**Hand-over after the visit: hand-pushed cleanroom cart for wafer boxes**

The customer runs a 200 mm wafer line. Operators carry closed lot boxes between tools by hand, and drops cost whole lots. They want a cart that one person can push with four boxes aboard. They and their sister sites take 300 a year.

**Must fit**
- Boxes: 280 x 280 mm in plan, 260 mm high, foot 220 x 220 mm, 3.5 kg full. Rate each of the four places at 10 kg.
- Hand room: 25 mm on both sides of a box, 75 mm above it. No box place lower than 250 mm.
- Aisles: at most 520 mm wide when rolling lengthwise, 1,100 mm long.
- Grip 900 to 1,100 mm above the floor.
- Empty mass at most 22 kg, as carts are lifted between floors.

**Duty**
- Somebody will lean on the middle of the grip with 300 N, or shove it with 250 N against a stuck wheel.
- Under full load, an edge over which boxes are loaded may sag 5 mm.
- No tipping on a 10 degree side slope with any number of full boxes aboard.
- Floor tiles have steps of up to 5 mm; the wafers must be spared the jolt.
- At most 50 N to start it fully loaded.
- Boxes stay aboard in a 0.5 g stop along the aisle.
- The operator must be able to hold the cart still by foot while loading.

**Room**
- ISO 14644-1 class 4, air falling at 0.45 m/s. Whatever a box stands on should be at least 70 % open.
- Wiped with isopropanol and pure water.
- Under 1 gigohm from each box place to the dissipative floor.

**Money and maker**
Works cost at most 900 euros. We are a general equipment maker with machining, sheet metal, bending, welding and finishing, and we buy castings, mouldings, plastics and standard hardware from outside.

## Design

**What the brief turns into**

Full load is 40 kg. With a 19.5 kg cart that is about 580 N on the floor. The lean on the grip is a hard case for the frame, because it acts away from whatever holds the grip up. The side slope is the hard case for the layout.

**1. Two boxes wide, two high**

Four boxes in a row need 4 x (280 + 50) = 1,320 mm, over the 1,100 mm limit. Four tiers need 4 x (260 + 75) = 1,340 mm above the lowest place, far above a usable grip. Two by two fits. The leg axes are 800 mm apart and 381 mm deep.

**2. A frame open at the front**

Four full-height corner posts would be stiffer. They would also stand beside the operator's forearms at the lower boxes. I run only the two back posts up past both shelves and let the upper shelf overhang from them. Seen from the end, the frame is a C. The price is bending in the posts and in the shelf runs of the lower legs.

**3. One tube for the whole frame: 25 x 1.5 mm, 304 stainless**

- Section modulus is 614 mm³. If the handle post takes the whole lean and half the upper shelf, its stress is (300 x 190 + 100 x 155) / 614 = 118 MPa, against 205 MPa for welded 304. The grip overhangs the handle legs by 117 mm. That adds up to 300 x 117 = 35 Nm across the post, 131 MPa in all, and the front foot there carries 172 N of the lean, and the leg's shelf run sees (172 x 381 + 15,500) / 614 = 132 MPa.
- A 20 x 1.5 tube has 375 mm³ and would see 216 MPa in the leg. It would also sag twice as much.
- The 250 N shove gives 125 x 465 / 2 / 614 = 47 MPa in each post between the shelves. If one stuck rear wheel takes it all, its post sees 250 x 302 / 614 = 123 MPa just below the lower back stretcher. The stretcher's end takes the post's moments from below and above, at most 250 x 314 + 125 x 465 / 2 = 108 Nm, or 176 MPa.
- Paint chips under wiping, and anodised aluminium insulates. 316 resists chemicals that this room does not use, so the cost aim picks 304.
- One tube and one bend radius, 45 mm, need one set of bending tools. That also serves the cost aim.

**4. Shelves that let the air fall through**

- Perforated sheet with 10 mm holes on 12 mm centres is only 63 % open. Plain 1.5 mm sheet blocks the air and brings the cart over 22 kg.
- I use seven 6.35 mm rods a shelf at 50.8 mm pitch. With the cross rods, about 85 % stays open. Each box foot stands on four rods.
- A rod spanning 775 mm alone would sag between 4 mm (ends rigid) and 20 mm (ends free) with 50 N spread along it. A 10 mm cross rod under each bay cuts the span to 346 mm and the rod's sag to under 1 mm.
- Each cross rod ends under the back stretcher and, in front, under the top of a hoop that stands on the front tube.

**5. Keeping boxes aboard without clamps**

Both shelves fall 5 degrees to the back, so a box leans away from the aisle. The back stretcher and a rail 90 mm above it stop the box there. A divider and end guards stop it lengthwise. The lower guards stand on the legs, clear of the posts, which flex. Rails, dividers and guards are 9 mm rod.

In front, only the lean and friction would hold a box in a sideways jerk. So the front hoops' tops stand 12 mm above the deck as a lip; the cross rods' bends under them need at least 11.5 mm.

**6. Where the hands go**

The grip's axis is 1,003.5 mm up and 117 mm outboard of the legs. One tube forms the front of the handle, the front rail of the upper shelf and the front of the far end hoop. It meets the posts in two butt welds, each lined up and backed by a 40 mm spigot inside.

**7. Sprung wheels and low ballast**

- At a 5 mm step, a 100 mm wheel needs a push of 0.48 times its load; a 50 mm wheel needs 0.75. I take 100 mm twin wheels.
- The springing is inside a bought caster: 15 mm of travel at 35 N/mm, preload 14 N. At full load it uses (145 - 14) / 35 = 3.7 mm on average and about 4.9 mm at the most loaded back wheel, which leaves about 10 mm for a step.
- Springs of 16 N/mm would leave that wheel only 4.5 mm and let the shelf's front edge sag 2.5 + 69 / 16 = 6.8 mm. Leaning on a fully loaded cart puts about 350 N on the back handle caster; they would reach their buffer at 256 N, these do at 14 + 15 x 35 = 539 N.
- All four casters have wheel and swivel brakes.
- Under each leg a stepped steel disc, 88 mm across and about 0.7 kg, is bumper and ballast.
- The M12 stem passes through the disc into a blind thread in a plug that seals the leg.

**8. A path for charge**

The boxes stand on bare rods, which are welded to the frame. A bought stainless chain hangs from an eye under the lower deck, and its last links lie on the floor.

**Making it at 300 a year**

- Posts, upper frame, front legs: mandrel-bent tube, with straights left for the clamp. The legs are then coped and drilled.
- Stretchers, side tubes: sawn, coped, drilled where needed.
- Deck rods, upper guards: sawn bar.
- Hoops, rails, dividers, lower guards, cross rods, eye: wire bender. Inside radii on the 9 and 10 mm rod are one diameter. The cross rods' front ends are sawn after bending, as only 0.5 mm of straight is left there.
- Decks: resistance-welded flat as mats, which saves hand-welding 28 crossings.
- Plugs, discs, spigots: turned.
- Frame: TIG in a fixture, blended, electropolished whole. Each closed tube needs a vent or rod hole that is sealed last, so no acid gets in; the posts share the upper frame's vent through the bored spigots.
- Bought: four casters with wheel and swivel brakes, and the chain.

**Order of assembly**

1. Weld the two back stretchers between the posts.
2. Weld each deck's rods to its cross rods.
3. Slide legs and front stretcher onto the lower deck, side tubes onto the upper; weld both shelves to the posts. The rods enter holes at both ends, so the sides must go on after the mat is made.
4. Fit the spigots; bring in the upper frame from the front and weld it.
5. Weld in the leg plugs.
6. Add dividers, hoops, rails, guards and eye. Weld the deck rods' ends last.
7. Cap the threads, blend, electropolish, rinse, etch the warning on the grip, rinse again, dry.
8. Turn the cart over; screw in the casters through their discs with threadlocker. Hang the chain.

**Check against the brief**

- Hand room (25 and 75 mm): met. 51 mm on both sides of a centred box; 92 - 12 = 80 mm above a lower box as it is lifted over the lip, under the front rail.
- Lowest box place (250 mm): met, 282 mm at the back edge, before the springs settle by up to 5 mm.
- Width (520 mm): met, 469 mm over the discs.
- Length: met, 974 mm; about 1,052 mm with the far casters swung outward, over their pedals.
- Grip height (900 to 1,100 mm): met, about 1,000 mm.
- Mass: met, about 19.5 kg (tube 6.8, rod 6.8, discs 2.8, casters 2.5, rest 0.6).
- 10 kg a place with the 300 N lean: met, 132 MPa in the handle end's front leg. Leaning on the grip's front end instead gives (344 x 381 + 15,500) / 614 = 239 MPa if that leg takes it all; with the help of the lower guard and the far end it is estimated at 150 MPa, to be worked out before release and tested; a 2 mm wall in the front legs would bring the 239 down to 190 MPa.
- 250 N shove: met for the frame, 176 MPa in the lower back stretcher if one wheel takes it all; the casters' M12 stems would see 250 x 120 / 94 = 319 MPa in the thread's core, too much for annealed 304, so they must be ordered in A2-70 (450 MPa) and tested. Missed for tipping: the cart tilts against a stuck wheel before that, with four full boxes at 329 x 368 / 1,003.5 = 121 N. It can go over, and no sensible layout within the brief prevents that: skids ahead of the far wheels, a 900 mm grip and a 22 kg cart together bring only 353 x 570 / 900 = 224 N, or 216 x 570 / 900 = 137 N empty. Far brakes left on do the same, as their wheels grip with about 0.4 x 329 = 132 N before they slide. So the grip is to carry an etched warning, not in the model yet, to free all brakes before pushing, to back off from a stuck wheel and not to shove; the risk that somebody still shoves, or forgets a brake, remains. That stays open: whether the cart may be longer or heavier must be asked of the customer.
- Sag: not shown. The estimate is 2.5 + 2.0 = 4.5 mm at the upper front edge, without the bending of the side tubes and front rail, which could use up the rest of the 5 mm. The whole frame must be worked out before release, and the posts' wall thickened if it fails. The frame gives 2.5 mm: the posts 15,500 x 465 / (193,000 x 7,676) x 381 = 1.9 mm, the legs the rest. The front casters carry about 69 N each of the boxes' 392 N, so their springs settle by 69 / 35 = 2.0 mm.
- Side slope: met by calculation. With only the upper boxes and the casters swung inward, (158 - 20) / 546 is tan 14 degrees, less about 0.6 degree as the springs lean.
- 5 mm steps: met on travel going up; at full load the most loaded back wheel has about 10 mm left. Missed going down: a wheel can drop only as far as its spring has settled, on average 3.7 mm at full load and (329 / 4 - 14) / 35 = 1.95 mm with four full boxes, and the cart falls the rest. The price of stiff springs is more jolt: a step adds 5 x 35 = 175 N at a wheel, against 80 N at 16 N/mm. The jolt at the wafers is to be tested. The drop takes softer casters with more travel; the customer is still to be asked whether their settling counts as sag.
- Starting push, 0.5 g stop, ISO class 4, resistance to floor: to be tested.
- Open area (70 %): met, about 85 %.
- Wiping: met for the 304, which isopropanol and water don't attack; the caster maker must confirm it for the plastics.
- Held still by foot: met by calculation, with all four casters braked. Sliding in a 10 kg box pushes with about 0.3 x 98 = 29 N, and even the empty cart's wheels grip with about 0.4 x 190 = 76 N. Brakes at the handle alone would save money and keep all pedals near the operator, but a firm sideways push would slew the other end.
- Works cost: not costed; pieces, welding and casters must be priced against the 900 euros before release. 304, one tube size, one bend radius, welded mats and bought casters serve it; the far casters' brakes add to it.

Other trade-offs:
- The front lip is low, so that hands and boxes pass, and a box can slide about 110 mm or more before it meets the lip. It is to be tested with a sideways jerk at full load.
- A caster swung sideways reaches past its disc.
- With 20 kg above and nothing below, the tipping angle drops to about 11 degrees, less about 1 as the downhill springs give (191 - 14) / 35 = 5 mm over a track of 317 mm. That leaves no margin over the 10 degrees that the brief asks for with full boxes of 3.5 kg.

design.py (build123d, millimetres) builds the pieces and their assembly, and ends with product, the parts list, where each made piece names the folder of its shop programs. Its other words: bodies: what moves as one, the first standing still; joins: how the copies of a body hold; joints: a tree, each at 0 in the pose drawn; stops: copies that meet at the end of a range; rolls: how it runs on the floor; springs: their two ends; order: each copy with the way it comes from, and how far; show: about six seconds of the product at work; along: threaded on before the wire is fixed; in_place: wound, tied or threaded where it sits; carries: the load of its use; yearly: how many are made in a year; spec: the ratings, loads, sizes and flows of such a product.

FILE: design.py
"""Cleanroom cart for four wafer boxes: welded, electropolished 304 tube and rod on sprung casters."""
from math import cos, radians, sin, tan

from build123d import *


# Tube frame
HEIGHT, DEPTH, SPAN = 1016, 406, 800  # SPAN lies between the legs' axes
TUBE, TUBE_BEND = 25, 45
WALL = 1.5
X, Y = SPAN / 2, (DEPTH - TUBE) / 2  # the legs' axes
SEAM_Y = 90  # blended butt welds between the posts and the upper frame, in the grip and the end hoop
SPIGOT_D, SPIGOT_BORE, SPIGOT_L, CHAMFER = 21.7, 18, 40, 1  # a spigot lines up and backs each of them
END_TOP = 890
KNEE, LEAN = 878, 43  # where the handle leans out, and by what angle
EAR = 6  # a coped tube ends this far from the axis of the tube that it sits on
VENT = 3  # lets the hot air out of a closed tube, until the piece that is welded over it seals it
FIT_UP = 0.15  # root gap at each end of a rod that goes between two tubes

# Shelves: heights are those of the lower one
SHELF_Z, SHELF_STEP, TILT = 279, 465, 5  # SHELF_Z: the side tube's axis at the post
FRONT_Z, BACK_Z = 216, 314  # stretchers
DECK_ROD, DECK_PITCH, DECK_RODS = 6.35, 50.8, 7
DECK_HOLE, DECK_IN = 6.6, 6  # the rods enter holes in the side tubes, which set their pitch and take up the frame's scatter
ROD, ROD_BEND = 9, 13.5
HOOP_IN, HOOP_OUT = 24, 322  # the hoops' legs, from the middle
LIP = 12  # the hoops' tops stand this far above the deck and keep the boxes in
RAIL_RISE, DIVIDER_RISE = 90, 56  # over the back stretcher
GUARD_BACK, GUARD_REACH, GUARD_RISE = 38, 297, 85  # the lower guards stand clear of the posts, which flex
UPPER_GUARD_Z = 812  # the upper shelf's straight guards
CROSS_ROD, CROSS_BEND = 10, 15  # one under each bay

# Foot: a plug seals the leg, and the caster's stem clamps the stepped disc to it
DISC_D, DISC_T, DISC_EDGE = 88, 6, 1.5
STEP_D, STEP_T, STEP_EDGE = 76, 12, 3
DISC_HOLE = 12.5
COLLAR_D, COLLAR_T = 30, 3
PLUG_D, PLUG_L, TAP_DEPTH, DRILL_DEPTH, SINK = 21.6, 40, 28, 33, 0.5

# Bought spring-loaded twin-wheel caster
WHEEL_D, TRAIL, CASTER_H = 100, 32, 120
WHEEL_W, WHEEL_GAP = 15, 26
BOSS_D, NUT_AF, NUT_T, WEB_D, CAP_D, TREAD_EDGE = 24, 19, 8, 92, 78, 6
STEM, STEM_PITCH, STEM_L = 12, 1.75, 40  # ISO metric M12 stem
PINTLE_D, PINTLE_L, AXLE_D, AXLE_L, PLAY = 12, 50, 8, 48, 0.1
# The spring stands right over the axle, so the wheel's load does not cock the slider that carries both
TRAVEL, SAG = 15, 4
SPRING_D, SPRING_WIRE, SPRING_L, SPRING_RATE = 20.5, 3.2, 40, 35  # N/mm: 5 active coils, free length 40.4
SLIDER_W, SLIDER_UP, SLIDER_DOWN, SKIRT_Z = 21, 5, 18, 23
BUFFER_D, BUFFER_T = 13, 5  # a soft stop at each end of the travel
PEDAL_AT, PEDAL_PIN, PEDAL_SWING = 36, 5, 25  # pivot behind the axle
ARM_L, ARM_H, ARM_W, PEDAL_W = 33, 11, 8, 26
PEDAL_SIDE = [(-27, -6), (-29, 30), (-35, 44), (-41, 30), (-41, 7), (-54, 5), (-54, -1), (-41, -6)]

# Bought drag chain, DIN 766 4 x 16, whose quick link unscrews from the eye
LINK_WIRE, LINK_PITCH, LINK_W = 4, 16, 14
LINK_SLANTS = [0] * 12 + [-25, -15, 25, 65, 90]  # the last links drag on the floor
QUICK_WIRE, QUICK_PITCH, QUICK_W, QUICK_NUT, QUICK_NUT_L = 3.5, 29, 17, 6, 12
EYE_WIRE, EYE_W, EYE_ROD = 4, 14, 3  # EYE_ROD: the deck rod that carries it

# Wafer boxes, which the cart only carries
BOX_W, BOX_L, BOX_H, BOX_RIM = 270, 244, 260, 5
BOX_PARTING = [(-BOX_L / 2, 92), (-63, 92), (-42, 145), (70, 145), (100, 215), (BOX_L / 2, 215)]
BASE_FRONT = [(110, 0), (120, 78), (BOX_W / 2, 82), (BOX_W / 2, 215)]  # right half
BASE_SIDE = [(-BOX_L / 2, 82), (-114, 78), (-108, 0), (110, 0), (110, 45), (BOX_L / 2, 45), *BOX_PARTING[::-1]]
LID_FRONT = [(BOX_W / 2, 92), (127, BOX_H)]  # right half
LID_SIDE = [*BOX_PARTING, (142, 222), (98, BOX_H), (-100, BOX_H), (-110, 250)]
LATCH_SIDE = [(-122, 120), (-126, 124), (-129, 100), (-136, 56), (-112, 38), (-112, 46), (-128, 60), (-122, 84)]
LATCH_W, LATCH_X = 28, 90
CLIP_FRONT = [(40, 22), (40, 60), (28, 64), (12, 52), (3, 62)]  # right half
BOX_FLOOR, CASSETTE_W, CASSETTE_L, CASSETTE_H = 20, 208, 190, 215
WAFER, WAFER_STACK = 200, 153
BOX_PLACES = [(0, -150, 0), (0, 232, 0), (1, -222, 90), (1, 188, -90)]  # shelf, x, turn

# What follows from these
R = TUBE / 2
SIN, COS, TAN = (f(radians(TILT)) for f in (sin, cos, tan))
PLUG_Z = CASTER_H + STEP_T + DISC_T
TUBE_Z = PLUG_Z + COLLAR_T
DECK_LENGTH, GUARD_LENGTH, SIDE_LENGTH = SPAN - TUBE + 2 * DECK_IN, 2 * Y - TUBE - 2 * FIT_UP, 2 * Y / COS
DECK_Y = [-(i + 0.5) * DECK_PITCH for i in range(DECK_RODS)]
SHELVES = [Pos(0, Y, SHELF_Z + i * SHELF_STEP) * Rot(-TILT, 0, 0) for i in (0, 1)]
CROSS_Z = SHELF_Z - (DECK_ROD + CROSS_ROD) / 2 / COS  # the cross rods' axis, under the back stretcher
HOOP_RISE = SHELF_Z + 2 * Y * TAN + DECK_ROD / 2 / COS + LIP - ROD / 2 - FRONT_Z
HOOP_X = (HOOP_IN + HOOP_OUT) / 2
BACK_Y = -(BACK_Z - SHELF_Z) * SIN  # the back stretcher, seen from the shelf
AXLE = Vector(-TRAIL, 0, WHEEL_D / 2)
HUB = AXLE + (0, 0, SAG)
PEDAL = HUB - (PEDAL_AT, 0, 0)
SPRING_SEAT = AXLE + (0, 0, SLIDER_UP)
PILOT_L = SPRING_L - TRAVEL - BUFFER_T
BUFFERS = [AXLE - (0, 0, SLIDER_DOWN + BUFFER_T), SPRING_SEAT + (0, 0, PILOT_L)]
LINK_STEP, QUICK_STEP = LINK_PITCH - PLAY, QUICK_PITCH - PLAY
CHAIN_DROP = QUICK_STEP + LINK_W / 2 + sum(LINK_STEP * cos(radians(a)) for a in LINK_SLANTS)
EYE = (SHELVES[0] * Pos(0, DECK_Y[EYE_ROD], 0)).position - (0, 0, DECK_ROD / 2)
EYE_LEG = EYE.Z - CHAIN_DROP - (EYE_W - EYE_WIRE) / 2

# Centre lines of the bent pieces, corner to corner
GRIP_Z, RAIL_Z = HEIGHT - R, FRONT_Z + SHELF_STEP
GRIP_X = -X - (GRIP_Z - KNEE) * tan(radians(LEAN))
SEAMS = [(GRIP_X, SEAM_Y, GRIP_Z), (X, SEAM_Y, END_TOP)]
HANDLE_PATH = [(-X, Y, TUBE_Z), (-X, Y, KNEE), (GRIP_X, Y, GRIP_Z), SEAMS[0]]
POST_PATH = [(X, Y, TUBE_Z), (X, Y, END_TOP), SEAMS[1]]
FRAME_PATH = [SEAMS[0], (GRIP_X, -Y, GRIP_Z), (-X, -Y, KNEE), (-X, -Y, RAIL_Z), (X, -Y, RAIL_Z), (X, -Y, END_TOP), SEAMS[1]]
LEG_PATH = [(0, -2 * Y, TUBE_Z - SHELF_Z), (0, -2 * Y, 2 * Y * TAN), (0, -EAR, EAR * TAN)]
DIVIDER_TOP = BACK_Z + DIVIDER_RISE - FRONT_Z
DIVIDER_PATH = [(0, -Y, R), (0, -Y, DIVIDER_TOP), (0, Y, DIVIDER_TOP), (0, Y, BACK_Z - FRONT_Z + R)]
CROSS_FRONT = FRONT_Z + HOOP_RISE - ROD / 2 - FIT_UP - CROSS_Z  # it butts under the hoop in front, and under the stretcher behind
CROSS_PATH = [(0, -2 * Y, CROSS_FRONT), (0, -2 * Y, 2 * Y * TAN), (0, 0, 0), (0, 0, BACK_Z - R - FIT_UP - CROSS_Z)]

# Holes, as planes on the tubes' outsides: the vents lie under the dividers
STRETCHER_VENT = Plane.XY.offset(R)
FRAME_VENT = Plane((0, -Y, RAIL_Z + R))
LEFT, RIGHT = 1, -1  # the way along x that a side tube's holes face


def deck_holes(hand, tilt=0):
    return [Plane((Rot(-tilt, 0, 0) * Pos(hand * R, y, 0)).position, z_dir=(hand, 0, 0)) for y in DECK_Y]


def arch(width, rise):
    """Centre line of a rod that stands with both legs on a tube along x."""
    return [(-width / 2, 0, R), (-width / 2, 0, rise), (width / 2, 0, rise), (width / 2, 0, R)]


HOOP_PATH = arch(HOOP_OUT - HOOP_IN, HOOP_RISE)
RAIL_PATH = arch(2 * HOOP_OUT, RAIL_RISE)
GUARD_PATH = arch(GUARD_REACH - GUARD_BACK, GUARD_RISE)
UP = (Align.CENTER, Align.CENTER, Align.MIN)


def bent(path, d, radius, wall=0):
    """Rod or tube bent along a centre line."""
    with BuildPart() as part:
        with BuildLine():
            FilletPolyline(*path, radius=radius)
        with BuildSketch(Plane(path[0], z_dir=Vector(path[1]) - path[0])):
            Circle(d / 2)
            if wall:
                Circle(d / 2 - wall, mode=Mode.SUBTRACT)
        sweep()
    return part.part


def straight(plane, d, length, wall=0):
    """Sawn rod or tube, standing on a plane."""
    with BuildPart() as part:
        with BuildSketch(plane):
            Circle(d / 2)
            if wall:
                Circle(d / 2 - wall, mode=Mode.SUBTRACT)
        extrude(amount=length)
    return part.part


def make_handle_post():
    return bent(HANDLE_PATH, TUBE, TUBE_BEND, WALL)


def make_back_post():
    return bent(POST_PATH, TUBE, TUBE_BEND, WALL)


def make_upper_frame():
    with BuildPart() as frame:
        add(bent(FRAME_PATH, TUBE, TUBE_BEND, WALL))
        with Locations(FRAME_VENT):
            Hole(VENT / 2, 2 * WALL)
    return frame.part


def make_spigot():
    with BuildPart() as spigot:
        Cylinder(SPIGOT_D / 2, SPIGOT_L)
        chamfer(spigot.edges().sort_by(Axis.Z)[-1], CHAMFER)  # leads into the upper frame
        Hole(SPIGOT_BORE / 2)
    return spigot.part


def front_leg(hand):
    with BuildPart() as leg:
        add(bent(LEG_PATH, TUBE, TUBE_BEND, WALL))
        Cylinder(R, 2 * TUBE, mode=Mode.SUBTRACT)  # cope for the post
        with Locations(*deck_holes(hand, TILT)):
            Hole(DECK_HOLE / 2, 2 * WALL)
    return leg.part


def make_left_front_leg():
    return front_leg(LEFT)


def make_right_front_leg():
    return front_leg(RIGHT)


def make_stretcher():
    with BuildPart() as stretcher:
        add(straight(Plane.YZ.offset(EAR - X), TUBE, SPAN - 2 * EAR, WALL))
        with GridLocations(SPAN, 0, 2, 1):  # copes
            Cylinder(R, 2 * TUBE, mode=Mode.SUBTRACT)
        with Locations(STRETCHER_VENT):
            Hole(VENT / 2, 2 * WALL)
    return stretcher.part


def side_tube(hand):
    with BuildPart() as side:
        add(straight(Plane.XZ.offset(EAR), TUBE, SIDE_LENGTH - 2 * EAR, WALL))
        with Locations((0, 0, 0), (0, -SIDE_LENGTH, 0)):  # copes, upright when the shelf tilts
            Cylinder(R, 2 * TUBE, rotation=(TILT, 0, 0), mode=Mode.SUBTRACT)
        with Locations(*deck_holes(hand)):
            Hole(DECK_HOLE / 2, 2 * WALL)
    return side.part


def make_left_side_tube():
    return side_tube(LEFT)


def make_right_side_tube():
    return side_tube(RIGHT)


def make_deck_rod():
    return straight(Plane.YZ.offset(-DECK_LENGTH / 2), DECK_ROD, DECK_LENGTH)


def make_cross_rod():
    return bent(CROSS_PATH, CROSS_ROD, CROSS_BEND)


def make_upper_guard():
    return straight(Plane.ZX.offset(-GUARD_LENGTH / 2), ROD, GUARD_LENGTH)


def make_lower_guard():
    return bent(GUARD_PATH, ROD, ROD_BEND)


def make_front_hoop():
    return bent(HOOP_PATH, ROD, ROD_BEND)


def make_back_rail():
    return bent(RAIL_PATH, ROD, ROD_BEND)


def make_divider():
    return bent(DIVIDER_PATH, ROD, ROD_BEND)


def make_chain_eye():
    r = EYE_W / 2
    with BuildPart() as eye:
        with BuildLine(Plane.XZ):
            Line((-r, 0), (-r, -EYE_LEG))
            ThreePointArc((-r, -EYE_LEG), (0, -EYE_LEG - r), (r, -EYE_LEG))
            Line((r, -EYE_LEG), (r, 0))
        with BuildSketch():
            with Locations((-r, 0)):
                Circle(EYE_WIRE / 2)
        sweep()
    return eye.part


def make_leg_plug():
    """Its thread is blind, so the leg stays sealed."""
    with BuildPart() as plug:
        Cylinder(COLLAR_D / 2, COLLAR_T, align=UP)
        Cylinder(PLUG_D / 2, PLUG_L, align=UP)
        chamfer(plug.edges().sort_by(Axis.Z)[-1], CHAMFER)
        Cylinder((STEM - STEM_PITCH) / 2, DRILL_DEPTH, align=UP, mode=Mode.SUBTRACT)
        Cylinder(STEM / 2, TAP_DEPTH, align=UP, mode=Mode.SUBTRACT)
        chamfer(plug.faces().sort_by(Axis.Z)[0].inner_wires().edges(), SINK)
    return plug.part


def make_foot_disc():
    """Bumper and low ballast in one solid piece."""
    with BuildPart() as disc:
        with Locations((0, 0, STEP_T)):
            Cylinder(DISC_D / 2, DISC_T, align=UP)
        fillet(disc.edges().filter_by(GeomType.CIRCLE), DISC_EDGE)
        Cylinder(STEP_D / 2, STEP_T, align=UP)
        fillet(disc.edges().sort_by(Axis.Z)[0], STEP_EDGE)
        Hole(DISC_HOLE / 2)
    return disc.part


def make_caster_stem():
    with BuildPart() as stem:
        with BuildSketch(Plane.XY.offset(CASTER_H)):
            RegularPolygon(NUT_AF / 2, 6, major_radius=False)
        extrude(amount=-NUT_T)
        with Locations((0, 0, CASTER_H)):
            Cylinder(STEM / 2, STEM_L, align=UP)
        with Locations((0, 0, CASTER_H - PINTLE_L)):
            Cylinder(PINTLE_D / 2, PINTLE_L, align=UP)
    return stem.part


def make_caster_body():
    with BuildPart() as body:
        with Locations((0, 0, WHEEL_D / 2)):  # the boss that swivels on the stem
            Cylinder(BOSS_D / 2, CASTER_H - NUT_T - PLAY - WHEEL_D / 2, align=UP)
        with Locations(HUB):
            Cylinder(WEB_D / 2, WHEEL_GAP - 4 * PLAY, rotation=(90, 0, 0))
        split(bisect_by=Plane.XY.offset(SKIRT_Z))
        with Locations(BUFFERS[0]):  # the slider's guide
            Box(SLIDER_W + 2 * PLAY, SLIDER_W + 2 * PLAY, SPRING_SEAT.Z + SPRING_L - BUFFERS[0].Z, align=UP, mode=Mode.SUBTRACT)
        with Locations(AXLE + (0, 0, TRAVEL / 2)):  # the axle's slots, which the wheels cover
            Box(AXLE_D + 1, WHEEL_GAP, TRAVEL + AXLE_D + BUFFER_T, mode=Mode.SUBTRACT)
        with Locations((0, 0, CASTER_H - PINTLE_L)):
            Cylinder((PINTLE_D + PLAY) / 2, PINTLE_L, align=UP, mode=Mode.SUBTRACT)
        with Locations(PEDAL):
            Box(2 * ARM_H, ARM_W + 2 * PLAY, 2 * ARM_H, mode=Mode.SUBTRACT)
            Cylinder(PEDAL_PIN / 2, WHEEL_GAP - 1, rotation=(90, 0, 0))
    return body.part


def make_caster_slider():
    with BuildPart() as slider:
        with Locations((0, 0, -SLIDER_DOWN)):
            Box(SLIDER_W, SLIDER_W, SLIDER_DOWN + SLIDER_UP, align=UP)
        Cylinder(AXLE_D / 2, AXLE_L, rotation=(90, 0, 0))
        Cylinder(BUFFER_D / 2, SLIDER_UP + PILOT_L, align=UP)  # the spring's pilot
    return slider.part


def make_caster_spring():
    return straight(Plane.XY, SPRING_D, SPRING_L, SPRING_WIRE)


def make_caster_buffer():
    return straight(Plane.XY, BUFFER_D, BUFFER_T)


def make_caster_wheel():
    with BuildPart() as wheel:
        with Locations((0, 0, WHEEL_GAP / 2)):
            Cylinder(WHEEL_D / 2, WHEEL_W, align=UP)
        fillet(wheel.edges().sort_by(Axis.Z)[-1], TREAD_EDGE)
        fillet(wheel.edges().sort_by(Axis.Z)[0], TREAD_EDGE / 3)
        with BuildSketch(wheel.faces().sort_by(Axis.Z)[-1]):  # seam between tread and cap
            Circle(CAP_D / 2 + 0.5)
            Circle(CAP_D / 2, mode=Mode.SUBTRACT)
        extrude(amount=-0.5, mode=Mode.SUBTRACT)
        Cylinder((AXLE_D + PLAY) / 2, AXLE_L + 2 * PLAY, mode=Mode.SUBTRACT)
    return wheel.part


def make_brake_pedal():
    with BuildPart() as pedal:
        with BuildSketch(Plane.XZ):  # arm
            with Locations((-ARM_L / 2, 0)):
                SlotCenterToCenter(ARM_L, ARM_H)
            Circle((PEDAL_PIN + PLAY) / 2, mode=Mode.SUBTRACT)
        extrude(amount=ARM_W / 2, both=True)
        with BuildSketch(Plane.XZ) as tread:  # upright tread and toe
            Polygon(*PEDAL_SIDE, align=None)
            fillet(tread.vertices(), 2)
        extrude(amount=PEDAL_W / 2, both=True)
    return pedal.part


def oval_link(wire, pitch, width):
    with BuildPart() as link:
        with BuildSketch(Plane.XZ, mode=Mode.PRIVATE) as oval:
            SlotOverall(pitch + wire, width - wire, rotation=90)
        with BuildSketch():
            with Locations(((width - wire) / 2, 0)):
                Circle(wire / 2)
        sweep(path=oval.sketch.wire())
    return link.part.solid()


def make_drag_chain():
    with BuildPart() as quick:
        add(oval_link(QUICK_WIRE, QUICK_PITCH, QUICK_W))
        with BuildSketch():  # the sleeve nut that shuts the quick link
            with Locations(((QUICK_W - QUICK_WIRE) / 2, 0)):
                RegularPolygon(QUICK_NUT / 2, 6, major_radius=False)
        extrude(amount=QUICK_NUT_L / 2, both=True)
    link = oval_link(LINK_WIRE, LINK_PITCH, LINK_W)
    links, at = [Location((0, 0, -QUICK_STEP / 2), (0, 0, 90)) * quick.part.solid()], Vector(0, 0, -QUICK_STEP)
    for i, slant in enumerate(LINK_SLANTS):
        place = Pos(at) * Rot(0, slant, 0)
        links.append(place * Location((0, 0, -LINK_STEP / 2), (0, 0, 90 if i % 2 else 0)) * link)
        at = (place * Pos(0, 0, -LINK_STEP)).position
    return Part(links)


def mirrored(half):
    return [*half, *[(-x, z) for x, z in half[::-1]]]


def box_shell(half_front, side):
    """A body with this front view and this side view."""
    with BuildPart() as shell:
        with BuildSketch(Plane.XZ):
            Polygon(*mirrored(half_front), align=None)
        extrude(amount=BOX_L, both=True)
        with BuildSketch(Plane.YZ.offset(-BOX_W)):
            Polygon(*side, align=None)
        extrude(amount=2 * BOX_W, mode=Mode.INTERSECT)
    return shell.part


def make_box_base():
    with BuildPart() as base:
        add(box_shell(BASE_FRONT, BASE_SIDE))
        fillet(base.faces().sort_by(Axis.Z)[0].edges(), 8)
        with Locations((0, -BOX_L / 2, 0)):  # between the two front feet
            Box(150, BOX_L / 2, 12, align=UP, mode=Mode.SUBTRACT)
        with Locations((0, -BOX_L / 2, 22)):  # card pocket
            Box(108, 36, 50, align=UP, mode=Mode.SUBTRACT)
        with BuildSketch(Plane.XZ.offset(BOX_L / 2 - 18)):  # its clip
            Polygon(*mirrored(CLIP_FRONT), align=None)
        extrude(amount=4)
        with Locations((0, BOX_L / 2, 70)):  # pocket in the back
            Box(170, 12, 110, align=UP, mode=Mode.SUBTRACT)
        with Locations((0, BOX_L / 2 - 4, 70)), GridLocations(60, 0, 3, 1):  # its ribs
            Box(6, 6, 110, align=UP)
        with Locations((0, 0, BOX_FLOOR)):
            Box(CASSETTE_W + 2, CASSETTE_L + 2, BOX_H, align=UP, mode=Mode.SUBTRACT)
    return base.part


def make_box_lid():
    rim = [(y, z + 8) for y, z in BOX_PARTING[::-1]]
    with BuildPart() as lid:
        add(box_shell(LID_FRONT, LID_SIDE))
        fillet(lid.faces().sort_by(Axis.Z)[-1].edges().filter_by(Axis.Y), 8)
        with BuildSketch(Plane.YZ):
            Polygon(*BOX_PARTING, *rim, align=None)
        extrude(amount=BOX_W / 2 + BOX_RIM, both=True)
        with Locations((0, 0, BOX_H)):  # stacking channel
            Box(105, 2 * BOX_L, 16, mode=Mode.SUBTRACT)
        with Locations((-50, -BOX_L / 2, 100), (50, -BOX_L / 2, 100)):  # flutes in the front
            Box(20, 30, BOX_H, align=UP, mode=Mode.SUBTRACT)
        with Locations((0, -110, BOX_H - 20)), GridLocations(66, 0, 4, 1):  # ribs under the top edge
            Box(4, 8, 18)
        with Locations((0, -10, BOX_H - 20)):  # a grip on each side
            Box(BOX_W, 50, 8)
        Box(BOX_W - 24, CASSETTE_L + 12, BOX_H - 14, align=UP, mode=Mode.SUBTRACT)
    return lid.part


def make_box_latch():
    with BuildPart() as latch:
        with BuildSketch(Plane.YZ):
            Polygon(*LATCH_SIDE, align=None)
        extrude(amount=LATCH_W / 2, both=True)
        with BuildSketch(Plane.XZ):  # rounded corners
            with Locations((0, latch.part.bounding_box().center().Z)):
                RectangleRounded(LATCH_W + 1, latch.part.bounding_box().size.Z + 1, 7)
        extrude(amount=BOX_L, mode=Mode.INTERSECT)
    return latch.part


def make_box_cassette():
    with BuildPart() as cassette:
        Box(CASSETTE_W, CASSETTE_L, CASSETTE_H, align=UP)
        with Locations((0, 0, CASSETTE_H / 2)):
            Box(WAFER - 10, CASSETTE_L - 10, CASSETTE_H, align=UP, mode=Mode.SUBTRACT)
            Cylinder(WAFER / 2, WAFER_STACK, rotation=(90, 0, 0))
    return cassette.part


FEET = [(-X, -Y), (-X, Y), (X, -Y), (X, Y)]
BOXES = [SHELVES[s] * Pos(x, BACK_Y - R - (BOX_W / 2 + BOX_RIM if turn else BOX_L / 2), DECK_ROD / 2) * Rot(0, 0, turn)
         for s, x, turn in BOX_PLACES]

if __name__ == "__main__":
    stretcher, spigot, plug, disc = make_stretcher(), make_spigot(), make_leg_plug(), make_foot_disc()
    deck_rod, cross_rod, hoop, rail, divider = make_deck_rod(), make_cross_rod(), make_front_hoop(), make_back_rail(), make_divider()
    lower_guard, upper_guard = make_lower_guard(), make_upper_guard()
    stem, body = make_caster_stem(), make_caster_body()
    slider, spring, buffer = make_caster_slider(), make_caster_spring(), make_caster_buffer()
    wheel, pedal = make_caster_wheel(), make_brake_pedal()
    base, lid, latch, cassette = make_box_base(), make_box_lid(), make_box_latch(), make_box_cassette()
    levels = (0, SHELF_STEP)
    assembly = Compound(children=[
        make_handle_post(),  # Handle post-1
        make_back_post(),  # Back post-1
        make_upper_frame(),  # Upper frame-1
        *[Pos(seam) * Rot(90, 0, 0) * spigot for seam in SEAMS],  # Spigot
        Pos(-X, Y, SHELF_Z) * make_left_front_leg(),  # Left front leg-1
        Pos(X, Y, SHELF_Z) * make_right_front_leg(),  # Right front leg-1
        *[Pos(0, y, z) * stretcher for y, z in ((Y, BACK_Z), (Y, BACK_Z + SHELF_STEP), (-Y, FRONT_Z))],  # Stretcher
        SHELVES[1] * Pos(-X, 0, 0) * make_left_side_tube(),  # Left side tube-1
        SHELVES[1] * Pos(X, 0, 0) * make_right_side_tube(),  # Right side tube-1
        *[s * Pos(0, y, 0) * deck_rod for s in SHELVES for y in DECK_Y],  # Deck rod
        *[Pos(x, Y, CROSS_Z + z) * cross_rod for z in levels for x in (-HOOP_X, HOOP_X)],  # Cross rod
        *[Pos(x, -Y, FRONT_Z + z) * hoop for z in levels for x in (-HOOP_X, HOOP_X)],  # Front hoop
        *[Pos(0, Y, BACK_Z + z) * rail for z in levels],  # Back rail
        *[Pos(0, 0, FRONT_Z + z) * divider for z in levels],  # Divider
        *[SHELVES[0] * Pos(x, -(GUARD_BACK + GUARD_REACH) / 2, 0) * Rot(0, 0, 90) * lower_guard for x in (-X, X)],  # Lower guard
        *[Pos(x, 0, UPPER_GUARD_Z) * upper_guard for x in (-X, X)],  # Upper guard
        Pos(EYE) * make_chain_eye(),  # Chain eye-1
        Pos(0, EYE.Y, CHAIN_DROP) * make_drag_chain(),  # Drag chain-1
        *[Pos(x, y, PLUG_Z) * plug for x, y in FEET],  # Leg plug
        *[Pos(x, y, CASTER_H) * disc for x, y in FEET],  # Foot disc
        *[Pos(f) * stem for f in FEET],  # Caster stem
        *[Pos(f) * body for f in FEET],  # Caster body
        *[Pos(AXLE + f) * slider for f in FEET],  # Caster slider
        *[Pos(SPRING_SEAT + f) * spring for f in FEET],  # Caster spring
        *[Pos(at + f) * buffer for f in FEET for at in BUFFERS],  # Caster buffer
        *[Pos(AXLE + f) * Rot(a, 0, 0) * wheel for f in FEET for a in (90, -90)],  # Caster wheel
        *[Pos(PEDAL + f) * pedal for f in FEET],  # Brake pedal
        *[place * base for place in BOXES],  # Box base
        *[place * lid for place in BOXES],  # Box lid
        *[place * Pos(0, 0, BOX_FLOOR) * cassette for place in BOXES],  # Box cassette
        *[place * Pos(x, 0, 0) * latch for place in BOXES for x in (-LATCH_X, LATCH_X)],  # Box latch
    ])


def copies(name, *numbers):
    return [f"{name}-{n}" for n in numbers]


def made(*names, finish="polished stainless steel"):
    return {name: {"folder": name.lower().replace(" ", "_"), "material": "stainless steel 304", "finish": finish} for name in names}


def caster(name, unit):
    thread = {"male": True, "d": STEM, "pitch": STEM_PITCH, "from": [0, 0, CASTER_H], "to": [0, 0, CASTER_H + STEM_L]}
    return {f"{name} stem": {"bought": unit, "material": "stainless steel 304", "finish": "stainless steel", "grams": 90, "threads": [thread]},
            f"{name} body": {"bought": unit, "material": "PA6-GF30", "finish": "#5c5c5e plastic", "grams": 150},
            f"{name} slider": {"bought": unit, "material": "stainless steel 304", "finish": "stainless steel", "grams": 110},
            f"{name} spring": {"bought": unit, "material": "stainless spring steel 301", "finish": "stainless steel", "grams": 24},
            f"{name} buffer": {"bought": unit, "material": "rubber PU", "finish": "black rubber", "grams": 1},
            f"{name} wheel": {"bought": unit, "material": "polyurethane", "finish": "#0a5cb4 plastic", "grams": 110}}


CASTER = (f"spring-loaded twin-wheel castor {WHEEL_D}, dissipative polyurethane, M{STEM} x {STEM_L}, "
          f"travel {TRAVEL} at {SPRING_RATE} N/mm, 80 kg, wheel and swivel brake")
BOX = {"bought": "lot box with 25 wafers of 200 mm", "prop": True}
ALL = (1, 2, 3, 4)
POSTS, LEGS = ["Handle post-1", "Back post-1"], ["Left front leg-1", "Right front leg-1"]
SIDES = ["Left side tube-1", "Right side tube-1"]
DECKS = [copies("Deck rod", *range(1 + s * DECK_RODS, 1 + (s + 1) * DECK_RODS)) for s in (0, 1)]
SEATS = [deck[1:5] for deck in DECKS]  # the rods that the boxes stand on
FRONT, BELOW = [0, -1, 0], [0, 0, -1]

# All other welds are TIG with 308L filler, closed all round and blended. The deck rods' ends come last, as their holes vent the tubes.
welds = [("Chain eye-1", DECKS[0][EYE_ROD])]
for n, post, leg, side in zip((1, 2), POSTS, LEGS, SIDES):  # the two ends
    welds += [(other, post) for other in ("Stretcher-1", "Stretcher-2", leg, side, f"Spigot-{n}", f"Upper guard-{n}", f"Leg plug-{2 * n}")]
    welds += [(other, "Upper frame-1") for other in (post, side, f"Spigot-{n}", f"Upper guard-{n}")]
    welds += [(other, leg) for other in ("Stretcher-3", f"Lower guard-{n}", f"Leg plug-{2 * n - 1}", *DECKS[0])]
    welds += [(rod, side) for rod in DECKS[1]]
shelves = []
for n, deck, ends, front in ((1, DECKS[0], LEGS, "Stretcher-3"), (2, DECKS[1], SIDES, "Upper frame-1")):  # the two shelves
    for bay in (2 * n - 1, 2 * n):
        welds += [(f"Front hoop-{bay}", front), *[(f"Cross rod-{bay}", other) for other in (f"Front hoop-{bay}", f"Stretcher-{n}", *deck)]]
    welds += [(f"Divider-{n}", front), (f"Divider-{n}", f"Stretcher-{n}"), (f"Back rail-{n}", f"Stretcher-{n}")]
    between = [f"@mat {n}", *([front] if n == 1 else []), ends[1]]
    shelves += [{"group": f"mat {n}", "steps": [{"put": deck}, {"put": copies("Cross rod", 2 * n - 1, 2 * n), "from": BELOW, "travel": 60}]},
                {"group": f"shelf {n}", "steps": [{"put": ends[:1]}, *[{"put": [part], "from": [1, 0, 0], "travel": 30} for part in between]]},
                {"put": [f"@shelf {n}"], "from": FRONT, "travel": 30}]

bodies = {"frame": [POSTS[0]], "chain": ["Drag chain-1"]}
joints = [{"name": "chain", "type": "hinge", "on": "frame", "moves": "chain", "at": [0, EYE.Y, CHAIN_DROP + QUICK_WIRE / 2],
           "axis": [0, 1, 0], "slack": True}]
stops, springs, wheels, fit_casters = [], [], [], []
for n, (x, y) in zip(ALL, FEET):
    stem, body, slider, spring = (f"Caster {part}-{n}" for part in ("stem", "body", "slider", "spring"))
    buffers, pair = (copies(f"Caster {part}", 2 * n - 1, 2 * n) for part in ("buffer", "wheel"))
    pedal = f"Brake pedal-{n}"
    unit, axle, seat = [stem, body, slider, spring, *buffers, *pair, pedal], list(AXLE + (x, y)), SPRING_SEAT + (x, y)
    bodies |= {f"caster {n}": [body, buffers[0]], f"axle {n}": [slider, buffers[1]]}
    joints += [{"name": f"swivel {n}", "type": "hinge", "on": "frame", "moves": f"caster {n}", "at": [x, y, CASTER_H], "axis": [0, 0, 1]},
               {"name": f"spring {n}", "type": "slide", "on": f"caster {n}", "moves": f"axle {n}", "at": axle, "axis": [0, 0, 1], "range": [0, TRAVEL]}]
    for side, copy in zip("ab", pair):
        wheel = f"wheel {n}{side}"
        bodies[wheel] = [copy]
        joints.append({"name": wheel, "type": "hinge", "on": f"axle {n}", "moves": wheel, "at": axle, "axis": [0, 1, 0]})
        wheels.append([wheel, copy])
    bodies[f"pedal {n}"] = [pedal]
    joints.append({"name": f"brake {n}", "type": "hinge", "on": f"caster {n}", "moves": f"pedal {n}", "at": list(PEDAL + (x, y)),
                   "axis": [0, -1, 0], "range": [0, PEDAL_SWING], "holds_by": [pedal, body]})
    stops += [{"joint": f"spring {n}", "at": 0, "between": [slider, buffers[0]]},
              {"joint": f"spring {n}", "at": TRAVEL, "between": [buffers[1], body]}]
    springs.append({"copy": spring, "from": [f"axle {n}", list(seat)], "to": [f"caster {n}", list(seat + (0, 0, SPRING_L))]})
    fit_casters += [{"put": [f"Foot disc-{n}"], "from": BELOW, "travel": 30}, {"put": unit, "from": BELOW, "travel": 50}]

product = {
    "name": "Cleanroom wafer box cart",
    "yearly": 300,
    "pieces": {
        **made("Handle post", "Back post", "Upper frame", "Left front leg", "Right front leg", "Stretcher", "Left side tube",
               "Right side tube", "Deck rod", "Cross rod", "Front hoop", "Back rail", "Divider", "Lower guard", "Upper guard",
               "Chain eye", "Leg plug", "Foot disc"),
        **made("Spigot", finish="stainless steel"),
        **caster("Caster", CASTER),
        "Brake pedal": {"bought": CASTER, "material": "PA6-GF30", "finish": "#8a8884 plastic", "grams": 25},
        "Drag chain": {"bought": "drag chain DIN 766 4 x 16, 17 links and a quick link 3.5, stainless", "material": "stainless steel 316",
                       "finish": "stainless steel", "grams": 95},
        "Box base": {**BOX, "material": "PP", "finish": "#17191c plastic", "grams": 1000},
        "Box cassette": {**BOX, "material": "PP", "finish": "#2a1c14 plastic", "grams": 1900},
        "Box lid": {**BOX, "material": "PC", "finish": "clear #f07800 plastic", "grams": 560},
        "Box latch": {**BOX, "material": "acetal (POM)", "finish": "white plastic", "grams": 20},
    },
    "bodies": bodies,
    "joins": [*[[a, b, "weld"] for a, b in welds],
              *[[f"Box base-{n}", rod, "rests"] for n, (s, _, _) in zip(ALL, BOX_PLACES) for rod in SEATS[s]]],
    "joints": joints,
    "stops": stops,
    "springs": springs,
    "rolls": {"along": [1, 0, 0], "wheels": wheels},
    "order": [
        {"put": POSTS[:1]},
        {"put": copies("Stretcher", 1, 2), "from": [1, 0, 0], "travel": 30},
        {"put": POSTS[1:], "from": [1, 0, 0], "travel": 30},
        *shelves,
        {"put": copies("Spigot", 1, 2), "from": FRONT, "travel": 30},
        {"put": ["Upper frame-1"], "from": FRONT, "travel": 40},
        {"put": copies("Leg plug", *ALL), "from": BELOW, "travel": 50},
        {"put": copies("Divider", 1, 2), "path": [[0, 0, 100], [0, -420, 0]]},
        {"put": copies("Front hoop", *ALL), "from": FRONT, "travel": 30},
        {"put": copies("Back rail", 1, 2), "from": [0, 1, 0], "travel": 30},
        {"put": ["Lower guard-1", "Upper guard-1"], "from": [-1, 0, 0], "travel": 160},
        {"put": ["Lower guard-2", "Upper guard-2"], "from": [1, 0, 0], "travel": 30},
        {"put": ["Chain eye-1"], "from": BELOW, "travel": 100},
        # The weldment is now electropolished; the casters are fitted with it upside down.
        *fit_casters,
        {"put": ["Drag chain-1"], "in_place": "opened"},
        *[{"put": [f"Box base-{n}", f"Box lid-{n}", f"Box cassette-{n}", *copies("Box latch", 2 * n - 1, 2 * n)],
           "path": [[0, 0, LIP + 5], [0, -420 * COS, 420 * SIN + LIP + 5]]} for n in ALL],
    ],
    "show": [
        {"move": {"roll": 400}, "seconds": 2},
        {"move": {f"spring {n}": TRAVEL for n in ALL}, "seconds": 0.5},
        {"move": {f"spring {n}": 0 for n in ALL}, "seconds": 0.5},
        {"move": {f"swivel {n}": 180 for n in ALL}, "seconds": 1},
        {"move": {f"swivel {n}": 0 for n in ALL}, "seconds": 1},
        {"move": {f"brake {n}": PEDAL_SWING for n in ALL}, "seconds": 1},
    ],
    "carries": [{"on": seat, "newtons": 200} for seat in SEATS],  # 20 kg a shelf
    # Size: without boxes, over handle and discs; the tubes alone are DEPTH deep
    "spec": {"size": [round(X + DISC_D / 2 + R - GRIP_X), 2 * Y + DISC_D, HEIGHT], "wafer": WAFER,
             "loads": [{"on": "Upper frame-1", "newtons": newtons, "way": way, "at": [GRIP_X, 0, GRIP_Z]}
                       for newtons, way in ((250, [1, 0, 0]), (300, BELOW))],  # a hard push, and someone leaning on the handle
             "mates": [*[[f"Leg plug-{n}", f"M{STEM}"] for n in ALL], *[[deck[3], "wafer box seat"] for deck in DECKS]]},
}
